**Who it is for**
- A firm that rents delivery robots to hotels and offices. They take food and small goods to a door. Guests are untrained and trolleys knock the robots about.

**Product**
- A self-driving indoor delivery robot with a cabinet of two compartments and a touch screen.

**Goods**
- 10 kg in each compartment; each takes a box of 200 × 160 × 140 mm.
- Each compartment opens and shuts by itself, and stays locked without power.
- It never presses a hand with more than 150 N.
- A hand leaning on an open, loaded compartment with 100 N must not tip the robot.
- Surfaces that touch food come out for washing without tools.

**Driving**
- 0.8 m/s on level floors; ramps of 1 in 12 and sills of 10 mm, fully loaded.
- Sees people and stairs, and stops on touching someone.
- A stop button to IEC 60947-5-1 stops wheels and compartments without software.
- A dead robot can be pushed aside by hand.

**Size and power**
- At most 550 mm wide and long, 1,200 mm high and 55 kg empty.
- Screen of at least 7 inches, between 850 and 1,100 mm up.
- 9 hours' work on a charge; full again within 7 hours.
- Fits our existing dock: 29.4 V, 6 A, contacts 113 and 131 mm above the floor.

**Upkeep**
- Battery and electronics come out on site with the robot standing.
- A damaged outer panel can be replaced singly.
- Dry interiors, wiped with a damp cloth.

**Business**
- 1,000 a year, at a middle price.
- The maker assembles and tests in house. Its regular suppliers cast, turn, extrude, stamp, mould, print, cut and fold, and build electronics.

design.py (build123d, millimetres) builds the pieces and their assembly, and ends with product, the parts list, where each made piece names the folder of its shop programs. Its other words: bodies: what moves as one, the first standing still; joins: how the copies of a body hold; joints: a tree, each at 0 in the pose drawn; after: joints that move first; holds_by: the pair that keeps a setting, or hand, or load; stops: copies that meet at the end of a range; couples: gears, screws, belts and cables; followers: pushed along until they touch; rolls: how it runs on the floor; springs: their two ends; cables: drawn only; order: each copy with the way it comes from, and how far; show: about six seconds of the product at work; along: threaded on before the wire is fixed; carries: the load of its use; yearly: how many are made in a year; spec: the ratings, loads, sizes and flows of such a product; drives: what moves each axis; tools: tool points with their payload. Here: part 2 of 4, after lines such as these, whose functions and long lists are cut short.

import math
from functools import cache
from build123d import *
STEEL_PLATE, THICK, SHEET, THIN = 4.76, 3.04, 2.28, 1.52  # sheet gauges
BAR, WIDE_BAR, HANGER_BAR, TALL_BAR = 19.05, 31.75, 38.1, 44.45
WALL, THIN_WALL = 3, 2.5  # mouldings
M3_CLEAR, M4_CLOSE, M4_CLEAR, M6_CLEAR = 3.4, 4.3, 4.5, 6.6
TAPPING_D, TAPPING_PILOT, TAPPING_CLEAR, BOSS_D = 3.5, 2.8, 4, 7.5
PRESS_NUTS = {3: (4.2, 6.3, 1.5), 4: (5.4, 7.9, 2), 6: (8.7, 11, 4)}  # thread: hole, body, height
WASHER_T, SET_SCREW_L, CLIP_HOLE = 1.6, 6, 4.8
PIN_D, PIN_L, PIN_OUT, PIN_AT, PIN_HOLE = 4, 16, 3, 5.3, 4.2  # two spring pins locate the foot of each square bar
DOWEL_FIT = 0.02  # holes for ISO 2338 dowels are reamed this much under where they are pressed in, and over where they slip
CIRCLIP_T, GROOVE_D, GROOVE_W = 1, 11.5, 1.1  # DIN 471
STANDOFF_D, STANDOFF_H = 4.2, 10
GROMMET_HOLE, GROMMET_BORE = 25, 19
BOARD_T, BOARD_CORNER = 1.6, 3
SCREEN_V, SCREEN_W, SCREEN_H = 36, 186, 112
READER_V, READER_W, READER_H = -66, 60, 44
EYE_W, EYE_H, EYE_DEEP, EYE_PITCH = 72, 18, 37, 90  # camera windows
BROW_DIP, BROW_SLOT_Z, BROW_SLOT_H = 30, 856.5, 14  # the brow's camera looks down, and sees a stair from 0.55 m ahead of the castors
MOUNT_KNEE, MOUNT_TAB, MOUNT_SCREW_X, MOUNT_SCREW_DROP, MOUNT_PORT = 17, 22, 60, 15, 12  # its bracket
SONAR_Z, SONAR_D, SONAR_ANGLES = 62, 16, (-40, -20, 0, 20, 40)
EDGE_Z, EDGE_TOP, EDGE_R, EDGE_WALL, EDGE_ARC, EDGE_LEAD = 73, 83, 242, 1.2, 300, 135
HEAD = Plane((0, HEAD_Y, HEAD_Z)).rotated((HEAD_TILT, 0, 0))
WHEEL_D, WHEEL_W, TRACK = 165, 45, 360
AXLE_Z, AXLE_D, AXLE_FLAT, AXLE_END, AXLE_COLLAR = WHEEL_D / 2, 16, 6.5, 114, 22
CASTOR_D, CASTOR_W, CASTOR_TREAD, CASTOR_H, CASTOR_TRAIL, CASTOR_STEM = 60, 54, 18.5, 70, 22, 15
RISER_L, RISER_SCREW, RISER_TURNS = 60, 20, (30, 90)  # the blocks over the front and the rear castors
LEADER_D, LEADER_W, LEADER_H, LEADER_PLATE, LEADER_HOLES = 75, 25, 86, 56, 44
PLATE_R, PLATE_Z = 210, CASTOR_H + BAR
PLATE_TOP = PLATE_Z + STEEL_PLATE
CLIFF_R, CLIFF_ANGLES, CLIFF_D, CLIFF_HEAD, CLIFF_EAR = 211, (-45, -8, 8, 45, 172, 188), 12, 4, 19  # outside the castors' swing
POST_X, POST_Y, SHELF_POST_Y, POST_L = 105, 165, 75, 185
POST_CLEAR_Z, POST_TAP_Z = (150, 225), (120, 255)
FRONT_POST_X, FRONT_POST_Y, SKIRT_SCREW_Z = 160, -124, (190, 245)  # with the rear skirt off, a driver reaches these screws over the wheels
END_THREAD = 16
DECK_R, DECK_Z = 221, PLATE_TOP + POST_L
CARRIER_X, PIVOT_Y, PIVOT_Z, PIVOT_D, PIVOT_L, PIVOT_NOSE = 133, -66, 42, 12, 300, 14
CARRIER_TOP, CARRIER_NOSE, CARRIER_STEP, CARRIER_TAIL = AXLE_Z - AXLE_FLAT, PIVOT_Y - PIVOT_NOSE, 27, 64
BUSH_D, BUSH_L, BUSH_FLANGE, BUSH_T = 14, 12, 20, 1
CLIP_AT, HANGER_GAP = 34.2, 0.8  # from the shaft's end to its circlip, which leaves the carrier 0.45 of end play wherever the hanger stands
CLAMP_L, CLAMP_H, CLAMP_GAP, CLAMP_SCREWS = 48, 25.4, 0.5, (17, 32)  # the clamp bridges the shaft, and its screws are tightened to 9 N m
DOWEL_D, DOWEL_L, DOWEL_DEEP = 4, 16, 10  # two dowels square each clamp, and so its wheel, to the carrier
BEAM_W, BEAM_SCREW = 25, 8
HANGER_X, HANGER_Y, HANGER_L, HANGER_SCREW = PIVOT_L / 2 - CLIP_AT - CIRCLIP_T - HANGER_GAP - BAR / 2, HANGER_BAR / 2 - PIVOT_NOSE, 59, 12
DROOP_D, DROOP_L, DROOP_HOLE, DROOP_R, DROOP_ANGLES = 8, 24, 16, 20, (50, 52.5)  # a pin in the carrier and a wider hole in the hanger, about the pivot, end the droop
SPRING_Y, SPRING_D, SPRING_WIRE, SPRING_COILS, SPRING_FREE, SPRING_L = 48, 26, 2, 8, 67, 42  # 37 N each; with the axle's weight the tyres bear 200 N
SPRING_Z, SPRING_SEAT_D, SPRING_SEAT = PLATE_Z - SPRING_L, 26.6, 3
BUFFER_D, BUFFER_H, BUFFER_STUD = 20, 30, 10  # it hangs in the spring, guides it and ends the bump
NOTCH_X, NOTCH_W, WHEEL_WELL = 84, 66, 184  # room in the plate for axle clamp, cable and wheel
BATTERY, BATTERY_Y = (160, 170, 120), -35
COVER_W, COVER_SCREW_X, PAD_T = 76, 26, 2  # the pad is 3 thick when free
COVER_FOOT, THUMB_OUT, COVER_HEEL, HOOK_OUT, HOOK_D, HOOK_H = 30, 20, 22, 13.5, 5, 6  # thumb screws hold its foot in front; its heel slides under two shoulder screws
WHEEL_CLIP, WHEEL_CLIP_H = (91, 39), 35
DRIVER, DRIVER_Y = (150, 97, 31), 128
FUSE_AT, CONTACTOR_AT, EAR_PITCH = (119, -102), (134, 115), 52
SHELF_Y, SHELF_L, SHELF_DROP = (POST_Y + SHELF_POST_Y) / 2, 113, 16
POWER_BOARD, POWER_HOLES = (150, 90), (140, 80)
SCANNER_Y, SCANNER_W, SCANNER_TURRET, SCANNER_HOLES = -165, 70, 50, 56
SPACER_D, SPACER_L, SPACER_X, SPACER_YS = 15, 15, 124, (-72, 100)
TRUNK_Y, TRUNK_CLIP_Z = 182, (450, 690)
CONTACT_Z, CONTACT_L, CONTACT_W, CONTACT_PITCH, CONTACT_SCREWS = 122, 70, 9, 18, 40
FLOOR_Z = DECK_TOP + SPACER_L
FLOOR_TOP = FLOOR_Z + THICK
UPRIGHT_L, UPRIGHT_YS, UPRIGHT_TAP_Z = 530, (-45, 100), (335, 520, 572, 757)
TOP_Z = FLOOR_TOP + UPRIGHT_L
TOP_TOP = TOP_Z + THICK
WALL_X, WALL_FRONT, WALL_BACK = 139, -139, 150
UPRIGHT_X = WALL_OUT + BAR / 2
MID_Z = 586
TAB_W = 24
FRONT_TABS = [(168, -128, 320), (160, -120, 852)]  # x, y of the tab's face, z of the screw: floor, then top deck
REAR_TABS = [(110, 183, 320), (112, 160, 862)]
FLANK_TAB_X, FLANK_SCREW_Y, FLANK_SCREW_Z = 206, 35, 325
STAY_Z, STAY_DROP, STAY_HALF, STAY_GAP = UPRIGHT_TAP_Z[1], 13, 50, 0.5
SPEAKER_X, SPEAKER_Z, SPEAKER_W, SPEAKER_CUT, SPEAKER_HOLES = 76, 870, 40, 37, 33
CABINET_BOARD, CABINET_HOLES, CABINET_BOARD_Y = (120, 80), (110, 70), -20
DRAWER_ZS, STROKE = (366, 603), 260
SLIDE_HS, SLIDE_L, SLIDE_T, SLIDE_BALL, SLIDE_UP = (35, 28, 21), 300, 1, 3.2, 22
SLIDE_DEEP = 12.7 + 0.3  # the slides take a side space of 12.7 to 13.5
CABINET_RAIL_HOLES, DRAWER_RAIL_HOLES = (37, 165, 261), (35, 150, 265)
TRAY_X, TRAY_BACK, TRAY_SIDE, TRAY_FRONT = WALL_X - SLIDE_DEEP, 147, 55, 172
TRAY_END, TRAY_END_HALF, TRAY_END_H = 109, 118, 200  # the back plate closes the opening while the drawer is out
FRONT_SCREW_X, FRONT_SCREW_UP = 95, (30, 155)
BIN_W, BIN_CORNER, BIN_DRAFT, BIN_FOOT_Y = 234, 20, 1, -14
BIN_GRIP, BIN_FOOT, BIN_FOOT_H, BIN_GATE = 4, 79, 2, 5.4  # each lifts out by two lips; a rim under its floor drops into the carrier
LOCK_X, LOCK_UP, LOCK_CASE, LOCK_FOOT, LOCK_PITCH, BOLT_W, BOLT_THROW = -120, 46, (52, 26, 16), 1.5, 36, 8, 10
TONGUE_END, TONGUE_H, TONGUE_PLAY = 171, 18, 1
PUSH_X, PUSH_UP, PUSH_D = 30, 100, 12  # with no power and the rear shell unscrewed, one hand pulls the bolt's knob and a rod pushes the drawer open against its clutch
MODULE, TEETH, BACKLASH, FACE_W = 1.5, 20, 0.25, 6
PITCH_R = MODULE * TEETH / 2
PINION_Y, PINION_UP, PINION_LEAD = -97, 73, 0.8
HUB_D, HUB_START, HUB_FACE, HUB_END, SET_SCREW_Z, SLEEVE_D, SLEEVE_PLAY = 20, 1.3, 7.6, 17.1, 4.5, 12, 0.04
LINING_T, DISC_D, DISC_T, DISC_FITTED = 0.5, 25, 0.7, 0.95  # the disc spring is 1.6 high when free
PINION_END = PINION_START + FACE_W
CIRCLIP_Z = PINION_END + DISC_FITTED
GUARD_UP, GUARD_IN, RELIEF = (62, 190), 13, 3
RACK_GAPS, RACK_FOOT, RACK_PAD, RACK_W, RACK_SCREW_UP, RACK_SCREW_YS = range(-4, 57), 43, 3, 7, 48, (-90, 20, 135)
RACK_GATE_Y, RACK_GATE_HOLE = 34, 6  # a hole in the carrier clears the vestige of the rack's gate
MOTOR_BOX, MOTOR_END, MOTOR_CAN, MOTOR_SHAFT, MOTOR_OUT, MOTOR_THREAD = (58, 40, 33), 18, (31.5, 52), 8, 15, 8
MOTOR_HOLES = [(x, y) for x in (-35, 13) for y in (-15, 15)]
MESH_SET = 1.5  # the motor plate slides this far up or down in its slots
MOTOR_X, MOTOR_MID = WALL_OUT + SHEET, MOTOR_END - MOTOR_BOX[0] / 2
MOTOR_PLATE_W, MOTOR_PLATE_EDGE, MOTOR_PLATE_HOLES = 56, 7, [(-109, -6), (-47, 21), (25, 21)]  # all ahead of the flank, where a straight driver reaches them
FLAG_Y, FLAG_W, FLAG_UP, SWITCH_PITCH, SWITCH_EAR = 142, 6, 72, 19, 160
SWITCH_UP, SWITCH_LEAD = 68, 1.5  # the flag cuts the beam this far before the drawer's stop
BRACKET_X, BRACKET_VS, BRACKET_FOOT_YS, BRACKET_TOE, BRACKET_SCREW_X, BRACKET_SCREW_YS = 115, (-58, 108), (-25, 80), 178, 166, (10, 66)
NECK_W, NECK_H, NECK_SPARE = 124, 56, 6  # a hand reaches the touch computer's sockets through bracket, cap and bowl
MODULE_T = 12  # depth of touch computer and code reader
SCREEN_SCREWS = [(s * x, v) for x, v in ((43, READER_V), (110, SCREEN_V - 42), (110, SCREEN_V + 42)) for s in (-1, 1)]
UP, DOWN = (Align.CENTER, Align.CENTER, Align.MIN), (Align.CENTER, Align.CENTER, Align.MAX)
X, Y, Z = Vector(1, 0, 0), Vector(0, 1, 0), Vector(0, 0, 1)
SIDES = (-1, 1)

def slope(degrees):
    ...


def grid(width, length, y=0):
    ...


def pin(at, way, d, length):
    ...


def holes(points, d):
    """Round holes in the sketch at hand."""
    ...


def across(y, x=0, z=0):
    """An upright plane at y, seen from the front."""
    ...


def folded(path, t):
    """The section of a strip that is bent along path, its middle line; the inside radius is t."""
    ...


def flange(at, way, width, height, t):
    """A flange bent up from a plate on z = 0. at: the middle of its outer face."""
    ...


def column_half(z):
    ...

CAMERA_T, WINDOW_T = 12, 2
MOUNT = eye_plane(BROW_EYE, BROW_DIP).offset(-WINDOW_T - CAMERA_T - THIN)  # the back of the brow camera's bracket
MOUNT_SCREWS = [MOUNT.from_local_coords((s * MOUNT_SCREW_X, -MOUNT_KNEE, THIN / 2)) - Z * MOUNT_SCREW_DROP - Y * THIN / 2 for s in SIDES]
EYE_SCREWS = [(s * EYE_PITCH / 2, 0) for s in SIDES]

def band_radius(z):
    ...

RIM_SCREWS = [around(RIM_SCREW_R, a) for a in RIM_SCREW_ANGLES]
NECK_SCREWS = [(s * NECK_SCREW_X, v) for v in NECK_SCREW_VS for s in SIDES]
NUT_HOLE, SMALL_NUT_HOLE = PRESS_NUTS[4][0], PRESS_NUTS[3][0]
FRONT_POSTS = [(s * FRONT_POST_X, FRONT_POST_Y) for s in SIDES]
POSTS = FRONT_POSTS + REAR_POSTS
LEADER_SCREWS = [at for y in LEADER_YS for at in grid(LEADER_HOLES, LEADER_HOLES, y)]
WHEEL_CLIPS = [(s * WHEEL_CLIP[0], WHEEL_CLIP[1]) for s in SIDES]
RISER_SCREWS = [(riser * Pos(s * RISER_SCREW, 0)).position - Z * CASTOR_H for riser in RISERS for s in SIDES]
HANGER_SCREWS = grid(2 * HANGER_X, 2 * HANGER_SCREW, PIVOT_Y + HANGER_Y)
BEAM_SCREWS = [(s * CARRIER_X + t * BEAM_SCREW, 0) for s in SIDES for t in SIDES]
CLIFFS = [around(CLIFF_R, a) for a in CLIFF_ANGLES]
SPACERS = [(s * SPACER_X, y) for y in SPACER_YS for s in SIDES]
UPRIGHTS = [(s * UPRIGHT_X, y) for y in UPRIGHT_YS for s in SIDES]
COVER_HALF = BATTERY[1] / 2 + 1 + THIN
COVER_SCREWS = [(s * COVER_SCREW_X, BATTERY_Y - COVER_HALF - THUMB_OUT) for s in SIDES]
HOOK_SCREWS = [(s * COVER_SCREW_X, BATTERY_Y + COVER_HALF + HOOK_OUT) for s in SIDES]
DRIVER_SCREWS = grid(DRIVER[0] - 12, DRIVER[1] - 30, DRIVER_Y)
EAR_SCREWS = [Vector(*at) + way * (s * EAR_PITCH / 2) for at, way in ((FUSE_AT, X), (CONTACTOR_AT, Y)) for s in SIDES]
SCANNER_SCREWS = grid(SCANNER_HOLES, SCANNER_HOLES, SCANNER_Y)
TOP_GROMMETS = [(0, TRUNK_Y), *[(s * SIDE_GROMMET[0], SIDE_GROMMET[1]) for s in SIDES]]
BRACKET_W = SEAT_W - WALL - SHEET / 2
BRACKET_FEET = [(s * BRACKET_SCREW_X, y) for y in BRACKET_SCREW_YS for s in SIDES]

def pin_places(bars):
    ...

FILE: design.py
def make_base_plate():
    with BuildPart() as part:
        with BuildSketch():
            Circle(PLATE_R)
            with Locations(*FRONT_POSTS):
                Circle(BAR * 0.7)
            with Locations(*CLIFFS):
                Circle(CLIFF_EAR / 2)
            for s in SIDES:  # room for the wheel and its clamp
                with Locations((s * (TRACK / 2 + 24), 0)):
                    RectangleRounded(100, WHEEL_WELL, 6, mode=Mode.SUBTRACT)
                with Locations((s * (NOTCH_X + TRACK / 2) / 2, 0)):
                    RectangleRounded(TRACK / 2 - NOTCH_X, NOTCH_W, 6, mode=Mode.SUBTRACT)
            holes([(s * CARRIER_X, SPRING_Y) for s in SIDES], 6)
            holes(POSTS + RISER_SCREWS + HANGER_SCREWS, M6_CLEAR)
            holes(pin_places(POSTS), PIN_HOLE)
            holes(RIM_SCREWS, TAPPING_CLEAR + 1)
            holes(CLIFFS, CLIFF_D)
            holes(WHEEL_CLIPS, CLIP_HOLE)
            holes(LEADER_SCREWS + DRIVER_SCREWS + EAR_SCREWS + COVER_SCREWS + HOOK_SCREWS, 4)
        extrude(amount=STEEL_PLATE)
    return part.part


def make_twist_beam():
    with BuildPart() as part:
        with BuildSketch():
            RectangleRounded(2 * CARRIER_X + WIDE_BAR, BEAM_W, 3)
            holes(BEAM_SCREWS, M6_CLEAR)
        extrude(amount=THICK)
    return part.part


def make_camera_bracket():
    """The brow's camera lies on its base, and the tab stands upright in the robot."""
    half, way = MOUNT_SCREW_X + 7, Vector(0, -1, slope(BROW_DIP)).normalized()
    knee = Vector(0, -MOUNT_KNEE, THIN / 2)
    with BuildPart() as part:
        with BuildSketch(Plane.YZ):
            add(folded([(p.Y, p.Z) for p in (knee + way * MOUNT_TAB, knee, Vector(0, EYE_H / 2 + 2, THIN / 2))], THIN))
        extrude(amount=half, both=True)
        add([pin((0, 0, 0), Z, MOUNT_PORT, THIN), *(pin(at, Z, SMALL_NUT_HOLE, THIN) for at in EYE_SCREWS)], mode=Mode.SUBTRACT)
        add([pin(MOUNT.to_local_coords(at), X.cross(way), TAPPING_CLEAR, THIN) for at in MOUNT_SCREWS], mode=Mode.SUBTRACT)
    return part.part


def make_deck():
    with BuildPart() as part:
        with BuildSketch():
            Circle(DECK_R)
            holes(POSTS, M6_CLEAR)
            holes(SPACERS, PRESS_NUTS[6][0])
            holes([(0, SCANNER_Y)], SCANNER_TURRET + 2)
            holes(SCANNER_SCREWS, M4_CLEAR)
            holes([(0, TRUNK_Y)], GROMMET_HOLE)
        extrude(amount=THICK)
    return part.part


def make_battery_cover():
    """Upside down: its crown lies on z = 0."""
    leg, high, wide = COVER_HALF - THIN / 2, BATTERY[2] + PAD_T + THIN / 2, BATTERY[0] / 2 + 1 + THIN
    heel = high - HOOK_H + THIN
    with BuildPart() as part:
        with BuildSketch(Plane.YZ):
            add(folded([(-COVER_HALF - COVER_FOOT, high), (-leg, high), (-leg, THIN / 2), (leg, THIN / 2), (leg, heel), (COVER_HALF + COVER_HEEL, heel)], THIN))
        extrude(amount=COVER_W / 2, both=True)
        Box(2 * wide - 4 * THIN, 60, THIN, align=UP)
        add([flange((s * wide, 0), X * s, 60, 22, THIN) for s in SIDES])
        add([pin((x, y - BATTERY_Y, high - THIN), Z, M4_CLEAR + 0.5, 2 * THIN) for x, y in COVER_SCREWS], mode=Mode.SUBTRACT)
        with BuildSketch(Plane.XY.offset(heel)):  # open slots
            with Locations(*[(x, y - BATTERY_Y + COVER_HEEL / 2) for x, y in HOOK_SCREWS]):
                SlotCenterToCenter(COVER_HEEL + 1, HOOK_D + 0.6, rotation=90)
        extrude(amount=THIN, both=True, mode=Mode.SUBTRACT)
    return part.part


SHELF_X = POST_X - BAR / 2


def make_shelf():
    with BuildPart() as part:
        with BuildSketch():
            Rectangle(2 * SHELF_X - 4 * SHEET, SHELF_L)
            holes(grid(*POWER_HOLES), STANDOFF_D)
        extrude(amount=SHEET)
        add([flange((s * SHELF_X, 0), X * s, SHELF_L, SHELF_DROP + 9, SHEET) for s in SIDES])
        add([pin((-POST_X, y - SHELF_Y, SHELF_DROP), X, NUT_HOLE, 2 * POST_X) for y in (SHELF_POST_Y, POST_Y)], mode=Mode.SUBTRACT)
    return part.part


def both_sides(half):
    return half + [(-x, y) for x, y in half[::-1]]


def make_floor():
    (fx, fy, fz), (rx, ry, rz) = FRONT_TABS[0], REAR_TABS[0]
    bend, tab, lug = 2 * THICK, TAB_W / 2, FLANK_SCREW_Y + 12
    side = FLANK_TAB_X - bend
    with BuildPart() as part:
        with BuildSketch():
            Polygon(*both_sides([(fx + tab, fy + bend), (side, -70), (side, 80), (rx + tab + 14, ry - bend), (40, ry - bend), (24, TRUNK_Y + 26)]), align=None)
            holes(UPRIGHTS + SPACERS, M6_CLEAR)
            holes(pin_places(UPRIGHTS), PIN_HOLE)
            holes([(0, TRUNK_Y)], GROMMET_HOLE)
        extrude(amount=THICK)
        for s in SIDES:
            add(flange((s * fx, fy), -Y, TAB_W, fz - FLOOR_Z + 9, THICK))
            add(flange((s * rx, ry), Y, TAB_W, rz - FLOOR_Z + 9, THICK))
            add(flange((s * FLANK_TAB_X, 0), X * s, 2 * lug, FLANK_SCREW_Z - FLOOR_Z + 9, THICK))
            add([pin((s * fx, fy, fz - FLOOR_Z), Y, M4_CLEAR, THICK), pin((s * rx, ry, rz - FLOOR_Z), -Y, NUT_HOLE, THICK)], mode=Mode.SUBTRACT)
            add([pin((s * FLANK_TAB_X, t * FLANK_SCREW_Y, FLANK_SCREW_Z - FLOOR_Z), -X * s, M4_CLEAR, THICK) for t in SIDES], mode=Mode.SUBTRACT)
    return part.part


def make_top_deck():
    (fx, fy, fz), (rx, ry, rz) = FRONT_TABS[1], REAR_TABS[1]
    bend, tab = 2 * THICK, TAB_W / 2
    near, far = SPEAKER_X - SPEAKER_W / 2 - 4, rx + tab
    edge = column_half(TOP_TOP) - WALL - 2  # it backs the shells' seam
    with BuildPart() as part:
        with BuildSketch():
            Polygon(*both_sides([(fx + tab, fy + bend), (190, -58), (edge, -20), (edge, 20), (190, 66), (166, 115), (far, ry - bend), (36, ry - bend), (22, TRUNK_Y + 24)]), align=None)
            holes(UPRIGHTS, M6_CLEAR)
            holes(BRACKET_FEET, M4_CLEAR)
            holes(TOP_GROMMETS, GROMMET_HOLE)
            holes(grid(*CABINET_HOLES, CABINET_BOARD_Y), STANDOFF_D)
        extrude(amount=THICK)
        for s in SIDES:
            add(flange((s * fx, fy), -Y, TAB_W, fz - TOP_Z + 9, THICK))
            add(flange((s * (near + far) / 2, ry), Y, far - near, SPEAKER_Z - TOP_Z + SPEAKER_W / 2 + 4, THICK))
            add([pin((s * fx, fy, fz - TOP_Z), Y, M4_CLEAR, THICK), pin((s * rx, ry, rz - TOP_Z), -Y, NUT_HOLE, THICK)], mode=Mode.SUBTRACT)
            with BuildSketch(across(ry, s * SPEAKER_X, SPEAKER_Z - TOP_Z)):
                Circle(SPEAKER_CUT / 2)
                with GridLocations(SPEAKER_HOLES, SPEAKER_HOLES, 2, 2):
                    Circle(3 / 2)
            extrude(amount=THICK, mode=Mode.SUBTRACT)
    return part.part


def make_mid_deck():
    """Upside down."""
    front, back = WALL_FRONT + 4, WALL_BACK - 3
    with BuildPart() as part:
        with Locations((0, (front + back) / 2)):
            Box(2 * WALL_X - 4 * SHEET, back - front, SHEET, align=UP)
        add([flange((s * WALL_X, (front + back) / 2), X * s, back - front, MID_Z - UPRIGHT_TAP_Z[2] + 9, SHEET) for s in SIDES])
        add([pin((-WALL_X, y, MID_Z - UPRIGHT_TAP_Z[2]), X, M4_CLEAR, 2 * WALL_X) for y in UPRIGHT_YS], mode=Mode.SUBTRACT)
    return part.part


BACK_OUT = WALL_BACK + SHEET
BACK_SCREW_Z = UPRIGHT_TAP_Z[1::2]
LOCK_SCREWS = [(-LOCK_CASE[0] / 2, s * LOCK_PITCH / 2) for s in SIDES]
BOLT_UP = LOCK_CASE[2] / 2


def make_back_wall():
    """y runs up the robot, z forward."""
    ear, reach = 60, BACK_OUT - UPRIGHT_YS[1]
    with BuildPart() as part:
        with BuildSketch():
            with Locations((0, FLOOR_TOP + UPRIGHT_L / 2 + 15)):
                RectangleRounded(2 * TRAY_X - 6, UPRIGHT_L - 38, 4)
            with Locations(*[(0, z) for z in BACK_SCREW_Z]):
                Rectangle(2 * WALL_X - 4 * SHEET, ear)
            holes([(0, z) for z in TRUNK_CLIP_Z], CLIP_HOLE)
            holes([(PUSH_X, z + PUSH_UP) for z in DRAWER_ZS], PUSH_D)
            holes([(LOCK_X - u, z + LOCK_UP + v) for z in DRAWER_ZS for u, v in LOCK_SCREWS], NUT_HOLE)
            with Locations(*[(-TRAY_X, z + LOCK_UP) for z in DRAWER_ZS]):  # the drawers' tongues pass here
                RectangleRounded(2 * (TRAY_X + LOCK_X), TONGUE_H + 6, 2, mode=Mode.SUBTRACT)
        extrude(amount=SHEET)
        add([flange((s * WALL_X, z), X * s, ear, reach + 10, SHEET) for z in BACK_SCREW_Z for s in SIDES])
        add([pin((-WALL_X, z, reach), X, M4_CLEAR, 2 * WALL_X) for z in BACK_SCREW_Z], mode=Mode.SUBTRACT)
    return part.part


RAIL_SCREWS = [(WALL_FRONT + back, z + SLIDE_UP) for z in DRAWER_ZS for back in CABINET_RAIL_HOLES]
SWITCHES = [(y, z + SWITCH_UP) for z in DRAWER_ZS for y in (FLAG_Y - STROKE - FLAG_W / 2 + SWITCH_LEAD, FLAG_Y + FLAG_W / 2 - SWITCH_LEAD)]
SWITCH_SCREWS = [(s * SWITCH_PITCH / 2, 0) for s in SIDES]


def wall_outline():
    """x runs back along the robot, y up."""
    with BuildSketch() as plate:
        with Locations(((WALL_FRONT + WALL_BACK) / 2, FLOOR_TOP + UPRIGHT_L / 2)):
            RectangleRounded(WALL_BACK - WALL_FRONT, UPRIGHT_L - 2, 4)
        holes([(y, z) for y in UPRIGHT_YS for z in UPRIGHT_TAP_Z], M4_CLEAR)
        holes(RAIL_SCREWS, NUT_HOLE)
    return plate.sketch


def make_drive_wall():
    """A lip is bent inward ahead of each pinion, and keeps fingers from it while the drawer is out."""
    low, high = GUARD_UP
    with BuildPart() as part:
        with BuildSketch():
            add(wall_outline())
            for z in DRAWER_ZS:
                with Locations((PINION_Y, z + PINION_UP - MOTOR_MID)):  # the pinion passes here
                    RectangleRounded(MOTOR_BOX[1] + 1, MOTOR_BOX[0] + 1, 3, mode=Mode.SUBTRACT)
                holes([(PINION_Y - y, z + PINION_UP - x) for x, y in MOTOR_PLATE_HOLES], NUT_HOLE)
                with Locations((WALL_FRONT, z + (low + high) / 2)):
                    Rectangle(4 * SHEET, high - low + 2 * RELIEF, mode=Mode.SUBTRACT)
        extrude(amount=SHEET)
        add([flange((WALL_FRONT, z + (low + high) / 2), -X, high - low, GUARD_IN + SHEET, SHEET).mirror(Plane.XY.offset(SHEET / 2)) for z in DRAWER_ZS])
    return part.part


def make_motor_plate():
    """Its slots set the mesh: the pinion is let down onto a strip 0.1 thick, laid on the rack where the stroke is tightest, and the screws are tightened."""
    (first, _), *_, (last, _) = MOTOR_PLATE_HOLES
    with BuildPart() as part:
        with BuildSketch():
            with Locations(((first + last) / 2, 0)):
                RectangleRounded(last - first + 2 * MOTOR_PLATE_EDGE, MOTOR_PLATE_W, 4)
            holes([(0, 0)], HUB_D + 2)
            holes(MOTOR_HOLES, M4_CLOSE)
            with Locations(*MOTOR_PLATE_HOLES):
                SlotCenterToCenter(2 * MESH_SET, M4_CLOSE, mode=Mode.SUBTRACT)
        extrude(amount=SHEET)
    return part.part


def make_switch_wall():
    with BuildPart() as part:
        with BuildSketch():
            add(wall_outline())
            with Locations(*[(WALL_BACK, z + SWITCH_UP) for z in DRAWER_ZS]):  # ears for the rear switches
                RectangleRounded(2 * (SWITCH_EAR - WALL_BACK), 20, 4)
            holes(SWITCHES, 9)
            holes([(y + s * SWITCH_PITCH / 2, z) for y, z in SWITCHES for s in SIDES], SMALL_NUT_HOLE)
        extrude(amount=SHEET)
    return part.part


def make_flank_stay():
    """Screwed to two uprights, it backs the flank, and through the flank's lip both shells."""
    face, front, back = UPRIGHT_X + BAR / 2, UPRIGHT_YS[0] - 11, UPRIGHT_YS[1] + 11
    root, radius = face + 2 * SHEET, column_half(STAY_Z + STAY_DROP) - WALL - STAY_GAP
    tip = math.sqrt(radius ** 2 - STAY_HALF ** 2)
    with BuildPart() as part:
        with BuildSketch():
            with BuildLine():
                Polyline((tip, STAY_HALF), (root, back), (root, front), (tip, -STAY_HALF))
                ThreePointArc((tip, -STAY_HALF), (radius, 0), (tip, STAY_HALF))
            make_face()
        extrude(amount=SHEET)
        add(flange((face, (front + back) / 2), -X, back - front, STAY_DROP + 9, SHEET))
        add([pin((face, y, STAY_DROP), X, M4_CLEAR, SHEET) for y in UPRIGHT_YS], mode=Mode.SUBTRACT)
    return part.part


def make_drawer_carrier():
    start, end, half = WALL_FRONT + 9, TRAY_END - 9, TRAY_X - 2 * SHEET
    with BuildPart() as part:
        with BuildSketch():
            Polygon(*both_sides([(half - 8, WALL_FRONT + 2 * SHEET), (half, start), (half, end), (TRAY_END_HALF, TRAY_END - 2 * SHEET)]), align=None)
            with Locations((0, BIN_FOOT_Y)):
                RectangleRounded(BIN_FOOT + 1, BIN_FOOT + 1, 8, mode=Mode.SUBTRACT)
        extrude(amount=SHEET)
        add([flange((s * TRAY_X, (start + end) / 2), X * s, end - start, TRAY_SIDE, SHEET) for s in SIDES])
        add([flange((0, WALL_FRONT), -Y, 2 * (half - 8), TRAY_FRONT, SHEET), flange((0, TRAY_END), Y, 2 * TRAY_END_HALF, TRAY_END_H, SHEET)])
        with Locations(*[(s * (TRAY_X - SHEET / 2), (end + TRAY_BACK) / 2, TRAY_SIDE) for s in SIDES]):  # the sides run on, for slides and rack
            Box(SHEET, TRAY_BACK - end, TRAY_SIDE - 4 * SHEET, align=DOWN)
        with Locations((SHEET / 2 - TRAY_X, FLAG_Y, TRAY_SIDE)):  # the flag that the end switches see
            Box(SHEET, FLAG_W, FLAG_UP - TRAY_SIDE, align=UP)
        with BuildSketch(Plane.YZ.offset(-TRAY_X)):  # the tongue that the lock's bolt drops into
            with Locations(((TRAY_BACK + TONGUE_END) / 2, LOCK_UP)):
                Rectangle(TONGUE_END - TRAY_BACK, TONGUE_H)
            with Locations((BACK_OUT + BOLT_UP, LOCK_UP)):
                Rectangle(BOLT_W + 2 * TONGUE_PLAY, BOLT_W + 2 * TONGUE_PLAY, mode=Mode.SUBTRACT)
        extrude(amount=SHEET)
        add([pin((-TRAY_X, WALL_FRONT + back, SLIDE_UP), X, NUT_HOLE, 2 * TRAY_X) for back in DRAWER_RAIL_HOLES], mode=Mode.SUBTRACT)
        add([pin((TRAY_X, y, RACK_SCREW_UP), -X, SMALL_NUT_HOLE, SHEET) for y in RACK_SCREW_YS], mode=Mode.SUBTRACT)
        add(pin((TRAY_X, RACK_GATE_Y, RACK_SCREW_UP), -X, RACK_GATE_HOLE, SHEET), mode=Mode.SUBTRACT)
        add([pin((s * FRONT_SCREW_X, WALL_FRONT, up), Y, M4_CLEAR, SHEET) for up in FRONT_SCREW_UP for s in SIDES], mode=Mode.SUBTRACT)
    return part.part


def make_head_bracket():
    """A slanted table under the cap, on two legs whose feet reach out past the cabinet's walls."""
    mid, skirt_w, ankle = BRACKET_X + SHEET / 2, BRACKET_W - 10, 12
    (v0, v1), (y0, y1) = BRACKET_VS, BRACKET_FOOT_YS
    hips = [HEAD.from_local_coords((0, v, skirt_w)) for v in BRACKET_VS]
    with BuildPart() as part:
        with BuildSketch(Plane(HEAD.from_local_coords((0, v0, 0)), x_dir=X, z_dir=-HEAD.y_dir)):
            add(folded([(-mid, skirt_w), (-mid, BRACKET_W), (mid, BRACKET_W), (mid, skirt_w)], SHEET))
        extrude(amount=v0 - v1)
        for s in SIDES:
            with BuildSketch(Plane.YZ.offset(s * mid)):
                Polygon((y0, TOP_TOP + ankle), (y1, TOP_TOP + ankle), (hips[1].Y, hips[1].Z), (hips[0].Y, hips[0].Z), align=None)
            extrude(amount=SHEET / 2, both=True)
            add(flange((s * BRACKET_X, (y0 + y1) / 2, TOP_TOP), -X * s, y1 - y0, ankle, SHEET))
            with Locations((s * (BRACKET_X + 2 * SHEET + BRACKET_TOE) / 2, (y0 + y1) / 2, TOP_TOP)):
                Box(BRACKET_TOE - BRACKET_X - 2 * SHEET, y1 - y0, SHEET, align=UP)
        with BuildSketch(HEAD.offset(BRACKET_W)):
            with Locations(*NECK_SCREWS):
                Circle(M4_CLEAR / 2)
            with Locations((0, SCREEN_V)):
                RectangleRounded(NECK_W + NECK_SPARE, NECK_H + NECK_SPARE, 11)
        extrude(amount=SHEET, both=True, mode=Mode.SUBTRACT)
        add([pin((x, y, TOP_TOP), Z, NUT_HOLE, SHEET) for x, y in BRACKET_FEET], mode=Mode.SUBTRACT)
    return part.part


def make_screen_bracket():
    wide, narrow = SCREEN_SCREWS[-1][0] + 8, SCREEN_SCREWS[1][0] + 8
    low, high, nose = SCREEN_V - 52, SCREEN_V + 52, READER_V - 18
    with BuildPart() as part:
        with BuildSketch() as plate:
            Polygon(*both_sides([(narrow, nose), (narrow, low), (wide, low), (wide, high)]), align=None)
            fillet(plate.vertices(), 4)
            holes(SCREEN_SCREWS, TAPPING_CLEAR)
            with Locations((0, SCREEN_V)):
                RectangleRounded(NECK_W, NECK_H, 8, mode=Mode.SUBTRACT)
        extrude(amount=THIN)
    return part.part


def make_charging_contact():
    with BuildPart() as part:
        with BuildSketch():
            SlotOverall(CONTACT_L, CONTACT_W)
            holes([(s * CONTACT_SCREWS / 2, 0) for s in SIDES], 3)
        extrude(amount=STEEL_PLATE)
    return part.part


# ---------------------------------------------------------------- sawn, milled and turned
def square_bar(length, cross_holes):
    """M6 in both ends, and two pin holes in its foot; cross_holes: height, direction, diameter."""
    with BuildPart() as part:
        Box(BAR, BAR, length, align=UP)
        add([pin((0, 0, 0), Z, 6, END_THREAD), pin((0, 0, length), -Z, 6, END_THREAD)], mode=Mode.SUBTRACT)
        add([pin(at, Z, PIN_D, END_THREAD) for at in pin_places([(0, 0)])], mode=Mode.SUBTRACT)
        add([pin(Z * z - way * BAR, way, d, 2 * BAR) for z, way, d in cross_holes], mode=Mode.SUBTRACT)
    return part.part


POST_HOLES = [*[(z - PLATE_TOP, X, M4_CLEAR) for z in POST_CLEAR_Z], *[(z - PLATE_TOP, Y, 4) for z in POST_TAP_Z]]
FRONT_POST_HOLES = [(z - PLATE_TOP, Y, M4_CLEAR) for z in SKIRT_SCREW_Z]
UPRIGHT_HOLES = [(z - FLOOR_TOP, X, 4) for z in UPRIGHT_TAP_Z]


def make_post():
    return square_bar(POST_L, POST_HOLES)


def make_front_post():
    return square_bar(POST_L, FRONT_POST_HOLES)


def make_upright():
    return square_bar(UPRIGHT_L, UPRIGHT_HOLES)


STEP_DEEP, PIVOT_DOWN, LEAD_IN = CARRIER_TOP - SPRING_Z - SPRING_SEAT, CARRIER_TOP - PIVOT_Z, 0.4
DOWELS = [(0, s * CLAMP_SCREWS[1] / 2) for s in SIDES]
DROOP_PIN, DROOP_EYE = (Y.rotate(Axis.X, angle) * DROOP_R for angle in DROOP_ANGLES)  # from the pivot


def make_wheel_carrier():
    """Its top lies on z = 0, under the axle's flat; the spring stands in a seat on the step."""
    pivot = Vector(-WIDE_BAR, PIVOT_Y, -PIVOT_DOWN)
    with BuildPart() as part:
        with Locations((0, (CARRIER_NOSE + CARRIER_TAIL) / 2)):
            Box(WIDE_BAR, CARRIER_TAIL - CARRIER_NOSE, TALL_BAR, align=DOWN)
        with Locations((0, CARRIER_TAIL)):
            Box(WIDE_BAR, 2 * (CARRIER_TAIL - CARRIER_STEP), STEP_DEEP, align=DOWN, mode=Mode.SUBTRACT)
        add(pin(pivot, X, BUSH_D, 2 * WIDE_BAR), mode=Mode.SUBTRACT)  # H7, for the bushes
        chamfer(part.edges().filter_by(GeomType.CIRCLE), BUSH_T)  # clears the bend under each bush's flange
        add(pin(pivot + DROOP_PIN, X, DROOP_D - DOWEL_FIT, 2 * WIDE_BAR), mode=Mode.SUBTRACT)
        add(pin((0, SPRING_Y, -STEP_DEEP), -Z, SPRING_SEAT_D, SPRING_SEAT), mode=Mode.SUBTRACT)
        add([pin((x, y, 0), -Z, 6, END_THREAD) for x, y in grid(*CLAMP_SCREWS)], mode=Mode.SUBTRACT)
        add([pin(at, -Z, DOWEL_D - DOWEL_FIT, DOWEL_DEEP) for at in DOWELS], mode=Mode.SUBTRACT)
        add([pin((s * BEAM_SCREW, 0, -TALL_BAR), Z, 6, END_THREAD) for s in SIDES], mode=Mode.SUBTRACT)
    return part.part


AXLE_IN_CLAMP = CLAMP_GAP - AXLE_FLAT

def make_axle_clamp():
    """Upside down, its open face on z = 0; the cradle takes the hub wheel's 16 mm shaft."""
    with BuildPart() as part:
        Box(WIDE_BAR, CLAMP_L, CLAMP_H, align=DOWN)
        with BuildSketch(Plane.YZ):
            with Locations((0, AXLE_IN_CLAMP + AXLE_D / 2)):
                SlotOverall(2 * AXLE_D, AXLE_D, rotation=90)
        extrude(amount=WIDE_BAR, both=True, mode=Mode.SUBTRACT)
        add([pin((x, y, 0), -Z, M6_CLEAR, CLAMP_H) for x, y in grid(*CLAMP_SCREWS)], mode=Mode.SUBTRACT)
        add([pin(at, -Z, DOWEL_D + DOWEL_FIT, CLAMP_H) for at in DOWELS], mode=Mode.SUBTRACT)
    return part.part


HANGER_DROP = PLATE_Z - PIVOT_Z


def make_pivot_hanger():
    """Its top lies on z = 0, under the base plate."""
    with BuildPart() as part:
        with Locations((0, HANGER_Y)):
            Box(BAR, HANGER_BAR, HANGER_L, align=DOWN)
        add(pin((-BAR, 0, -HANGER_DROP), X, PIVOT_D, 2 * BAR), mode=Mode.SUBTRACT)  # H7, for the shaft
        chamfer(part.edges().filter_by(GeomType.CIRCLE), LEAD_IN)
        add(pin(DROOP_EYE + (-BAR, 0, -HANGER_DROP), X, DROOP_HOLE, 2 * BAR), mode=Mode.SUBTRACT)
        add([pin((0, HANGER_Y + s * HANGER_SCREW, 0), -Z, 6, END_THREAD) for s in SIDES], mode=Mode.SUBTRACT)
        add(pin((0, 0, -HANGER_L), Z, 4, HANGER_L - HANGER_DROP), mode=Mode.SUBTRACT)
    return part.part


def make_castor_block():
    with BuildPart() as part:
        with BuildSketch():
            Rectangle(RISER_L, WIDE_BAR)
            holes([(0, 0)], 10)  # for the castor's M10 stem
            holes([(s * RISER_SCREW, 0) for s in SIDES], 6)
        extrude(amount=BAR)
    return part.part


def tube(outer, inner, length):
    with BuildPart() as part:
        with BuildSketch():
            Circle(outer / 2)
            Circle(inner / 2, mode=Mode.SUBTRACT)
        extrude(amount=length)
    return part.part


def make_wheel_spring():
    """As fitted."""
    return tube(SPRING_D, SPRING_D - 2 * SPRING_WIRE, SPRING_L)


def make_gap_spacer():
    with BuildPart() as part:
        add(tube(SPACER_D, M6_CLEAR, SPACER_L))
        chamfer(part.edges().filter_by(GeomType.CIRCLE).sort_by(SortBy.RADIUS)[-2:], 0.4)
    return part.part


PINION_TIP = PITCH_R + MODULE


def make_pinion():
    """In the gear motor's frame, a tooth along +x; its bore is H7, and can slip on the hub. The tips are bevelled, to find the rack's gaps."""
    base, root = PITCH_R * math.cos(math.radians(20)), PITCH_R - 1.25 * MODULE
    involute = lambda r: math.tan(math.acos(base / r)) - math.acos(base / r)
    half = lambda r: (math.pi * MODULE - BACKLASH) / 4 / PITCH_R + involute(PITCH_R) - involute(max(r, base))
    radii = [base + (PINION_TIP - base) * k / 4 for k in range(5)]
    with BuildPart() as part:
        with BuildSketch(Plane.XY.offset(PINION_END)):
            with BuildLine():
                for k in range(TEETH):
                    at = lambda r, s, n=k: (r * math.cos(a := 2 * math.pi * n / TEETH + s * half(r)), r * math.sin(a))
                    for s in SIDES:
                        Line(at(root, s), at(base, s))
                        Spline(*[at(r, s) for r in radii])
                    Line(at(PINION_TIP, -1), at(PINION_TIP, 1))
                    Line(at(root, 1), at(root, -1, k + 1))
            make_face()
        extrude(amount=-FACE_W)
        with BuildSketch(Plane.XZ):
            Polygon((PINION_TIP - PINION_LEAD - 1, PINION_END + 1), (PINION_TIP + 1, PINION_END - PINION_LEAD - 1), (PINION_TIP + 1, PINION_END + 1), align=None)
        revolve(axis=Axis.Z, mode=Mode.SUBTRACT)
        add(pin((0, 0, 0), Z, SLEEVE_D, PINION_END), mode=Mode.SUBTRACT)
    return part.part


GROOVE_END = CIRCLIP_Z + CIRCLIP_T


def make_slip_hub():
    """In the gear motor's frame, the set screw along +x; its bore is H7, for the motor's 8 mm D shaft."""
    with BuildPart() as part:
        add(pin((0, 0, HUB_START), Z, HUB_D, HUB_FACE - HUB_START))
        add(pin((0, 0, HUB_START), Z, SLEEVE_D - SLEEVE_PLAY, HUB_END - HUB_START))
        chamfer(part.edges().sort_by(Axis.Z)[-1], 0.3)
        add(tube(HUB_D, GROOVE_D, GROOVE_W).moved(Pos(0, 0, GROOVE_END - GROOVE_W)), mode=Mode.SUBTRACT)
        add([pin((0, 0, 0), Z, MOTOR_SHAFT, HUB_END), pin((0, 0, SET_SCREW_Z), X, 4, HUB_D / 2)], mode=Mode.SUBTRACT)
    return part.part


def bare_board(size, pitch, t=BOARD_T):
    with BuildPart() as part:
        with BuildSketch():
            RectangleRounded(*size, BOARD_CORNER)
            holes(grid(*pitch), 3.2)
        extrude(amount=t)
    return part.part


def make_power_board():
    return bare_board(POWER_BOARD, POWER_HOLES)


def make_cabinet_board():
    return bare_board(CABINET_BOARD, CABINET_HOLES)


# Keyed sockets on the boards, about each board's middle; only those with the same pin-out take the same plug
POWER_PLUGS = {"supply": (-52, -36), "charge": (-34, -36), "switch": (-16.5, -36), "coil": (0, -36), "sonars": (18, -36), "ring": (36, -36), "driver": (52, -36),
               "computer": (-50, 36), "serial": (-30, 36), "trunk": (0, 36), "stop": (24, 36), "dock": (48, 36),
               "edge": (66, 7), "rear": (66, 20)}
CABINET_PLUGS = {"trunk": (0, 32), "head": (-22, 32), "light": (22, 32), "lower motor": (51, -14), "upper motor": (51, 14),
                 "lower open": (-52, -21), "lower shut": (-52, -7), "upper open": (-52, 7), "upper shut": (-52, 21), "lower lock": (-14, -34), "upper lock": (8, -34)}


def make_hub_stator():
    """6.5 inch servo hub wheel, on its axis z with the tyre's middle at z = 0; the shaft's flat faces +x, and its shoulder lands on the carrier."""
    shoulder, end = CARRIER_X + WIDE_BAR / 2 - TRACK / 2, AXLE_END - TRACK / 2
    with BuildPart() as part:
        add(pin((0, 0, end), Z, AXLE_D, -end + WHEEL_W / 2 - 5))
        chamfer(part.edges().sort_by(Axis.Z)[0], 0.8)
        with Locations((AXLE_FLAT, 0, end)):
            Box(AXLE_D, AXLE_D, shoulder - end, align=(Align.MIN, Align.CENTER, Align.MIN), mode=Mode.SUBTRACT)
        add(pin((0, 0, shoulder), Z, AXLE_COLLAR, -shoulder - WHEEL_W / 2))
        add(pin((0, 0, end), Z, 8, 30), mode=Mode.SUBTRACT)  # the cable leaves here
        add(pin((0, 0, -12), Z, 108, 24))  # winding and encoder
    return part.part


def make_hub_rotor():
    with BuildPart() as part:
        Cylinder(64, WHEEL_W - 2)
        chamfer(part.edges().filter_by(GeomType.CIRCLE), 1.5)
        Cylinder(55, 28, mode=Mode.SUBTRACT)
        add(pin((0, 0, -WHEEL_W), Z, AXLE_D + 0.1, 1.5 * WHEEL_W - 4.8), mode=Mode.SUBTRACT)  # two sealed ball bearings
        with BuildSketch(Plane.XY.offset(WHEEL_W / 2 - 1), Plane.XY.offset(3 - WHEEL_W / 2)):
            with PolarLocations(57, 6):
                Circle(3.5)
        extrude(amount=-2, mode=Mode.SUBTRACT)  # the covers' screws
    return part.part


def make_hub_tyre():
    with BuildPart() as part:
        add(tube(WHEEL_D, 128, WHEEL_W).moved(Pos(0, 0, -WHEEL_W / 2)))
        fillet(part.edges().filter_by(GeomType.CIRCLE).sort_by(SortBy.RADIUS)[-2:], 9)
        add([tube(WHEEL_D + 2, WHEEL_D - 4, 2).moved(Pos(0, 0, z)) for z in (-7, 5)], mode=Mode.SUBTRACT)
    return part.part


CASTOR_SEAT, CASTOR_PIN, CASTOR_AXLE = 3, 8, CASTOR_D / 2 - CASTOR_H


def make_castor_stem():
    """Twin-wheel castor 60, M10 x 15; its wheels trail toward +x."""
    with BuildPart() as part:
        Cylinder(5, CASTOR_STEM, align=UP)
        chamfer(part.edges().sort_by(Axis.Z)[-1], 1)
        with BuildSketch():
            RegularPolygon(8, 6, major_radius=False)
        extrude(amount=-CASTOR_SEAT)
        Cylinder(CASTOR_PIN / 2, CASTOR_SEAT + 0.45 * CASTOR_D, align=DOWN)
    return part.part


def make_castor_hood():
    gap = CASTOR_W - 2 * CASTOR_TREAD
    with BuildPart() as part:
        with BuildSketch(Plane.XZ):
            with Locations((CASTOR_TRAIL, CASTOR_AXLE)):
                Circle(CASTOR_D / 2 + 3)
                Rectangle(3 * CASTOR_D, 3 * CASTOR_D, rotation=35, align=(Align.CENTER, Align.MAX), mode=Mode.SUBTRACT)
        extrude(amount=CASTOR_W / 2 - 0.5, both=True)
        with Locations((0, 0, -CASTOR_SEAT - 0.2)):
            Cylinder(gap / 2 + 1.5, CASTOR_D / 2, align=DOWN)
        add(pin((CASTOR_TRAIL, -gap / 2, CASTOR_AXLE), Y, 0.6 * CASTOR_D, gap))
        add([pin((CASTOR_TRAIL, s * gap / 2, CASTOR_AXLE), Y * s, CASTOR_D + 2, CASTOR_TREAD) for s in SIDES], mode=Mode.SUBTRACT)
        add(pin((CASTOR_TRAIL, -gap, CASTOR_AXLE), Y, 6.1, 2 * gap), mode=Mode.SUBTRACT)
        Cylinder(CASTOR_PIN / 2 + 0.1, CASTOR_SEAT + 0.45 * CASTOR_D + 0.2, align=DOWN, mode=Mode.SUBTRACT)
    return part.part


def make_castor_wheels():
    """Both wheels, on their axle z."""
    with BuildPart() as part:
        with Locations((0, 0, CASTOR_W / 2)):
            Cylinder(CASTOR_D / 2, CASTOR_TREAD - 0.3, align=DOWN)
            fillet(part.edges().filter_by(GeomType.CIRCLE), 2.5)
            Cylinder(0.36 * CASTOR_D, 1.5, align=DOWN, mode=Mode.SUBTRACT)
            Cylinder(0.12 * CASTOR_D, 3, align=DOWN)
        Cylinder(3, CASTOR_W / 2, align=UP)
        mirror(about=Plane.XY)
    return part.part


LEADER_AXLE, LEADER_T = LEADER_D / 2 - LEADER_H, 2


def make_leader_fork():
    """Fixed castor 75; its plate's top lies on z = 0."""
    inner = LEADER_W / 2 + 1.5
    with BuildPart() as part:
        with BuildSketch():
            RectangleRounded(LEADER_PLATE, LEADER_PLATE, 4)
            holes(grid(LEADER_HOLES, LEADER_HOLES), M4_CLEAR)
        extrude(amount=-LEADER_T)
        with BuildSketch(Plane.YZ.offset(inner), Plane.YZ.offset(-inner - LEADER_T)):
            Polygon((-10, LEADER_AXLE - 9), (10, LEADER_AXLE - 9), (24, -LEADER_T), (-24, -LEADER_T), align=None)
        extrude(amount=LEADER_T)
        add(pin((-inner - 3, 0, LEADER_AXLE), X, 8, 2 * inner + 6))
    return part.part


def make_leader_wheel():
    with BuildPart() as part:
        Cylinder(LEADER_D / 2, LEADER_W)
        fillet(part.edges().filter_by(GeomType.CIRCLE), 3)
        Cylinder(9, LEADER_W + 2.6)
        Hole(4.05)
    return part.part


def make_pivot_shaft():
    with BuildPart() as part:
        Cylinder(PIVOT_D / 2 - 0.01, PIVOT_L, align=UP)
        chamfer(part.edges().filter_by(GeomType.CIRCLE), 0.5)
        add([pin((0, 0, 0), Z, 6, END_THREAD), pin((0, 0, PIVOT_L), -Z, 6, END_THREAD)], mode=Mode.SUBTRACT)
        add([tube(2 * PIVOT_D, GROOVE_D, GROOVE_W).moved(Pos(0, 0, z)) for z in (CLIP_AT + CIRCLIP_T - GROOVE_W, PIVOT_L - CLIP_AT - CIRCLIP_T)], mode=Mode.SUBTRACT)
    return part.part


def make_buffer():
    """Its steel foot lies on z = 0, under the base plate."""
    with BuildPart() as part:
        Cylinder(BUFFER_D / 2, BUFFER_H, align=DOWN)
        Cylinder(3, BUFFER_STUD, align=UP)
        chamfer(part.edges().sort_by(Axis.Z)[-1], 0.6)
    return part.part


def make_bush():
    with BuildPart() as part:
        Cylinder(BUSH_D / 2 + 0.025, BUSH_L - BUSH_T, align=DOWN)
        chamfer(part.edges().sort_by(Axis.Z)[0], 0.5)
        Cylinder(BUSH_FLANGE / 2, BUSH_T, align=UP)
        Cylinder(PIVOT_D / 2 + 0.03, 2 * BUSH_L, mode=Mode.SUBTRACT)
    return part.part


def rail(height, web, lip, turned, back):
    """A channel of the ball slide: it runs from x = 0 back to -x, its height along y."""
    with BuildPart() as part:
        with BuildSketch(Plane.YZ):
            with Locations((0, (web + lip) / 2)):
                Rectangle(height, abs(lip - web))
                Rectangle(height - 2 * SLIDE_T, abs(lip - web) - 2 * SLIDE_T, mode=Mode.SUBTRACT)
                with Locations((0, math.copysign(SLIDE_T, lip - web))):
                    Rectangle(height - 2 * SLIDE_T - 2 * turned, abs(lip - web), mode=Mode.SUBTRACT)
        extrude(amount=back)
        fillet(part.edges().filter_by(Axis.X).group_by(Axis.Z)[0 if web < lip else -1], SLIDE_T)
    return part.part


def ball_rows(stage, start, d, length):
    """Between one rail and the next."""
    return [pin((start, s * (SLIDE_HS[stage] + SLIDE_HS[stage + 1] - 2 * SLIDE_T) / 4, 7.6), -X, d, length) for s in SIDES]


MIDDLE_WEB = 3.4


def make_cabinet_rail():
    with BuildPart() as part:
        add(rail(SLIDE_HS[0], 0, 10.9, 1.5, -SLIDE_L))
        add(ball_rows(0, 1, SLIDE_BALL + 0.1, SLIDE_L + 2), mode=Mode.SUBTRACT)
        with Locations((SLIDE_T / 2 - SLIDE_L, 0, 0)):  # the stop at the back
            Box(SLIDE_T, SLIDE_HS[0] / 3, SLIDE_DEEP - 0.5, align=UP)
        add([pin((-x, 0, 0), Z, M4_CLEAR, SLIDE_T) for x in CABINET_RAIL_HOLES], mode=Mode.SUBTRACT)
    return part.part


def make_middle_rail():
    """With both its ball cages."""
    with BuildPart() as part:
        add(rail(SLIDE_HS[1], MIDDLE_WEB, 11.3, 1.5, 2 * SLIDE_T - SLIDE_L).moved(Pos(-SLIDE_T, 0, 0)))
        add(ball_rows(0, -0.52 * SLIDE_L, SLIDE_BALL, 0.44 * SLIDE_L) + ball_rows(1, -0.04 * SLIDE_L, SLIDE_BALL, 0.44 * SLIDE_L))
        add([pin((-x, 0, MIDDLE_WEB), Z, 10, SLIDE_T) for x in CABINET_RAIL_HOLES], mode=Mode.SUBTRACT)  # for the screws behind it
    return part.part


def make_drawer_rail():
    with BuildPart() as part:
        add(rail(SLIDE_HS[2], SLIDE_DEEP, 5.2, 0, SLIDE_T - SLIDE_L))
        add(ball_rows(1, 1, SLIDE_BALL + 0.1, SLIDE_L + 2), mode=Mode.SUBTRACT)
        with Locations((-SLIDE_T / 2, 0, MIDDLE_WEB)):  # the tab that takes the middle rail home
            Box(SLIDE_T, 8, SLIDE_DEEP - MIDDLE_WEB, align=UP)
        add([pin((-x, 0, SLIDE_DEEP), -Z, M4_CLEAR, SLIDE_T) for x in DRAWER_RAIL_HOLES], mode=Mode.SUBTRACT)
    return part.part


MOTOR_BACK = MOTOR_END - MOTOR_BOX[0] - MOTOR_CAN[1]


def make_gear_motor():
    """Its mounting face lies on z = 0, the motor at -x."""
    axis = -MOTOR_BOX[2] / 2
    with BuildPart() as part:
        with Locations((MOTOR_END - MOTOR_BOX[0] / 2, 0, 0)):
            Box(*MOTOR_BOX, align=DOWN)
        fillet(part.edges().filter_by(Axis.Z), 3)
        add([pin((0, 0, 0), Z, 13, 1), pin((MOTOR_BACK, 0, axis), X, *MOTOR_CAN), pin((MOTOR_BACK, 0, axis), -X, 12.6, 2.4)])
        with Locations(*[(MOTOR_BACK - 4, s * 10.4, axis) for s in SIDES]):  # tags
            Box(8, 0.5, 2.8)
        Cylinder(MOTOR_SHAFT / 2 + 0.05, 2 * MOTOR_BOX[2], mode=Mode.SUBTRACT)
        add([pin((x, y, 0), -Z, 4, MOTOR_THREAD) for x, y in MOTOR_HOLES], mode=Mode.SUBTRACT)
    return part.part


def make_gear_motor_shaft():
    with BuildPart() as part:
        add(pin((0, 0, MOTOR_OUT), -Z, MOTOR_SHAFT - 0.02, MOTOR_OUT + MOTOR_BOX[2]))
        chamfer(part.edges().filter_by(GeomType.CIRCLE), 0.4)
        with Locations((MOTOR_SHAFT - 1, 0, MOTOR_OUT)):
            Box(MOTOR_SHAFT, MOTOR_SHAFT, 12.5, align=DOWN, mode=Mode.SUBTRACT)
    return part.part


def make_friction_washer():
    return tube(HUB_D, SLEEVE_D + 0.1, LINING_T)


def make_disc_spring():
    """As fitted."""
    inner, cone = SLEEVE_D / 2 + 0.1, DISC_FITTED - DISC_T
    with BuildPart() as part:
        with BuildSketch(Plane.XZ):
            Polygon((DISC_D / 2, 0), (DISC_D / 2, DISC_T), (inner, DISC_FITTED), (inner, cone), align=None)
        revolve(axis=Axis.Z)
    return part.part


def make_circlip():
    with BuildPart() as part:
        with BuildSketch():
            with Locations((0, 0.36)):
                Circle(GROOVE_D / 2 + 1.44)
            with Locations((0, -6)):  # the lugs
                RectangleRounded(10, 5.4, 1.5)
            Circle(GROOVE_D / 2, mode=Mode.SUBTRACT)
            Rectangle(3.3, GROOVE_D, align=(Align.CENTER, Align.MAX), mode=Mode.SUBTRACT)
            holes([(s * 3.3, -6.8) for s in SIDES], 1.7)
        extrude(amount=CIRCLIP_T)
    return part.part


SWITCH_FOOT = 2.5


def make_end_switch():
    """Its foot lies on z = 0; the slot opens toward -y, and the beam crosses it on the axis."""
    with BuildPart() as part:
        with BuildSketch():
            SlotOverall(SWITCH_PITCH + 8, 8)
            holes(SWITCH_SCREWS, M3_CLEAR)
        extrude(amount=SWITCH_FOOT)
        Box(12, 18, SLIDE_DEEP + 6, align=UP)
        with Locations((0, -2, SLIDE_DEEP + SHEET / 2)):
            Box(14, 16, 5.5, mode=Mode.SUBTRACT)
    return part.part


BOLT_IN, KNOB_D, KNOB_L, STEM_D = 12, 10, 5, 4


def make_drawer_lock():
    """Its foot lies on z = 0, and its nose on x = 0."""
    with BuildPart() as part:
        with BuildSketch():
            with Locations((-LOCK_CASE[0] / 2, 0)):
                RectangleRounded(LOCK_CASE[0], LOCK_PITCH + 10, 3)
            holes(LOCK_SCREWS, M4_CLEAR)
        extrude(amount=LOCK_FOOT)
        Box(*LOCK_CASE, align=(Align.MAX, Align.CENTER, Align.MIN))
        with Locations((0, 0, BOLT_UP)):
            Box(2 * (BOLT_IN + BOLT_THROW), BOLT_W + 0.2, BOLT_W + 0.2, mode=Mode.SUBTRACT)
        add(pin((0, 0, BOLT_UP), -X, STEM_D + 0.2, LOCK_CASE[0]), mode=Mode.SUBTRACT)
    return part.part


def make_lock_bolt():
    """Shot. The closing drawer's tongue pushes it back by its bevel; the knob on its tail draws it by hand."""
    low, high, bevel = BOLT_UP - BOLT_W / 2, BOLT_UP + BOLT_W / 2, BOLT_W - 0.5
    with BuildPart() as part:
        with BuildSketch(Plane.XZ):
            Polygon((-BOLT_IN, low), (BOLT_THROW - bevel, low), (BOLT_THROW, low + bevel), (BOLT_THROW, high), (-BOLT_IN, high), align=None)
        extrude(amount=BOLT_W / 2, both=True)
        add([pin((0, 0, BOLT_UP), -X, STEM_D, LOCK_CASE[0]), pin((-LOCK_CASE[0], 0, BOLT_UP), -X, KNOB_D, KNOB_L)])
    return part.part


def make_battery():
    with BuildPart() as part:
        Box(*BATTERY, align=UP)
        fillet(part.edges(), 4)
        with Locations((BATTERY[0] / 2, -55, 60)):  # the keyed power socket
            Box(12, 28, 16)
    return part.part


def make_battery_pad():
    with BuildPart() as part:
        Box(COVER_W - 16, BATTERY[1] - 20, PAD_T, align=UP)
    return part.part


def cable_clip(bore, height, panel):
    """A push-in clip: its foot lies on z = 0, its barb behind the panel, and its ring about y."""
    with BuildPart() as part:
        add(pin((0, -3, height), Y, bore + 3.2, 6))
        Cylinder(2.5, height, align=UP)
        Cylinder(4.5, 1.5, align=UP)
        Cylinder(CLIP_HOLE / 2 - 0.1, panel + 0.1, align=DOWN)
        with Locations((0, 0, -panel - 0.1)):
            Cone(CLIP_HOLE / 2 - 0.8, CLIP_HOLE / 2 + 0.4, 2.4, align=DOWN)
        add(pin((0, -3, height), Y, bore, 6), mode=Mode.SUBTRACT)
    return part.part


def make_wheel_clip():
    return cable_clip(6.2, WHEEL_CLIP_H, STEEL_PLATE)


def make_trunk_clip():
    return cable_clip(18, TRUNK_Y - BACK_OUT, SHEET)


def eared_box(size, foot, screws):
    """A case on a foot 2 thick."""
    with BuildPart() as part:
        with BuildSketch():
            RectangleRounded(*foot, 3)
            holes(screws, M4_CLEAR)
        extrude(amount=2)
        with BuildSketch():
            RectangleRounded(*size[:2], 2)
        extrude(amount=size[2])
    return part.part


def make_wheel_driver():
    with BuildPart() as part:
        add(eared_box((DRIVER[0] - 24, *DRIVER[1:]), DRIVER[:2], [(x, y - DRIVER_Y) for x, y in DRIVER_SCREWS]))
        with Locations((0, 14, DRIVER[2])):  # fins
            with GridLocations(8, 0, 14, 1):
                Box(4, 70, 8, align=DOWN, mode=Mode.SUBTRACT)
        with Locations((0, -35, DRIVER[2])):  # plug-in terminals: left wheel, supply, bus, right wheel
            with GridLocations(30, 0, 4, 1):
                Box(26, 12, 6, align=UP)
    return part.part


EARS = [(s * EAR_PITCH / 2, 0) for s in SIDES]
FUSE, CONTACTOR = (40, 20, 26), (38, 32, 42)


def make_main_fuse():
    return eared_box(FUSE, (EAR_PITCH + 12, 16), EARS)


def make_contactor():
    return eared_box(CONTACTOR, (EAR_PITCH + 12, 16), EARS)


COMPUTER_PORTS, PORT_H = (-48, -24, 0, 24, 48), 14


def make_computer():
    with BuildPart() as part:
        add(bare_board(POWER_BOARD, POWER_HOLES))
        with Locations((0, -10, BOARD_T)):  # heat sink with its fan
            Box(70, 54, 20, align=UP)
        with Locations((0, -10, BOARD_T + 6)):
            with GridLocations(6, 0, 11, 1):
                Box(3.5, 54, 14, align=UP, mode=Mode.SUBTRACT)
        with Locations((0, -10, BOARD_T + 20)):
            Box(44, 44, 10, align=UP)
        with Locations((0, -10, BOARD_T + 22)):
            Cylinder(20, 8, align=UP, mode=Mode.SUBTRACT)
            Cylinder(9, 8, align=UP)
        with Locations(*[(x, 34, BOARD_T) for x in COMPUTER_PORTS]):  # upright sockets
            Box(16, 14, PORT_H, align=UP)
    return part.part


SCANNER_H = 42


def make_scanner():
    """Its shoulder lies on z = 0, under the deck."""
    with BuildPart() as part:
        Box(SCANNER_W, SCANNER_W, SCANNER_H, align=DOWN)
        fillet(part.edges().filter_by(Axis.Z), 6)
        Cylinder(SCANNER_TURRET / 2, 24, align=UP)
        fillet(part.edges().group_by(Axis.Z)[-1], 3)
        add([pin((x, y - SCANNER_Y, 0), -Z, 4, 10) for x, y in SCANNER_SCREWS], mode=Mode.SUBTRACT)
    return part.part


def make_depth_camera():
    """Its face lies on z = 0; the lenses look along +z into the window."""
    with BuildPart() as part:
        with BuildSketch():
            RectangleRounded(EYE_PITCH + 12, EYE_H + 4, 4)
            holes(EYE_SCREWS, TAPPING_CLEAR)
        extrude(amount=-CAMERA_T)
        with BuildSketch():
            SlotOverall(EYE_W - 6, EYE_H - 6)
        extrude(amount=EYE_DEEP - 2)
        add([pin((x, 0, EYE_DEEP - 2), -Z, 7, 1) for x in (-25, 0, 25)], mode=Mode.SUBTRACT)
    return part.part


SONAR_L = 12


def make_sonar():
    with BuildPart() as part:
        Cylinder(SONAR_D / 2 + 2, 1.4, align=UP)
        chamfer(part.edges().group_by(Axis.Z)[-1], 0.8)
        add(tube(13, 11.5, 1).moved(Pos(0, 0, 0.8)), mode=Mode.SUBTRACT)
        Cylinder(SONAR_D / 2 - 0.1, SONAR_L, align=DOWN)
        with Locations((0, 0, -WALL - 0.25)):  # the barb of its sleeve
            Cone(SONAR_D / 2 - 0.1, SONAR_D / 2 + 0.4, 2.5, align=DOWN)
    return part.part


def make_cliff_sensor():
    """Its head lies on z = 0, on the base plate, and it looks down."""
    with BuildPart() as part:
        Cylinder(CLIFF_D / 2 + 2, CLIFF_HEAD, align=UP)
        Cylinder(CLIFF_D / 2 - 0.15, 12, align=DOWN)
        with Locations((0, 0, -STEEL_PLATE - 0.25)):  # the barb of its sleeve
            Cone(CLIFF_D / 2 - 0.15, CLIFF_D / 2 + 0.4, 2.5, align=DOWN)
        add([pin((s * 2.5, 0, -12), Z, 3.5, 1) for s in SIDES], mode=Mode.SUBTRACT)  # sender and receiver
    return part.part


def edge_section(inset):
    with BuildSketch() as section:
        low, high = EDGE_Z + inset, EDGE_TOP - inset
        Polygon((band_radius(low) + inset, low), (EDGE_R - inset, low), (EDGE_R - inset, high), (band_radius(high) + inset, high), align=None)
        fillet(section.vertices().group_by(Axis.X)[-1], 4.5 - inset)
    return section.sketch


def make_safety_edge():
    """Its conductive lining closes when the hollow is pressed in by 1.5."""
    with BuildPart() as part:
        with BuildSketch(Plane.XZ):
            add(edge_section(0))
            add(edge_section(EDGE_WALL), mode=Mode.SUBTRACT)
        revolve(axis=Axis.Z, revolution_arc=EDGE_ARC)
    return part.part


def head_module(width, height):
    """Its glass lies on z = 0, and laps 5 behind the fascia's window."""
    with BuildPart() as part:
        with BuildSketch():
            RectangleRounded(width + 10, height + 10, 3)
        extrude(amount=-MODULE_T)
    return part.part
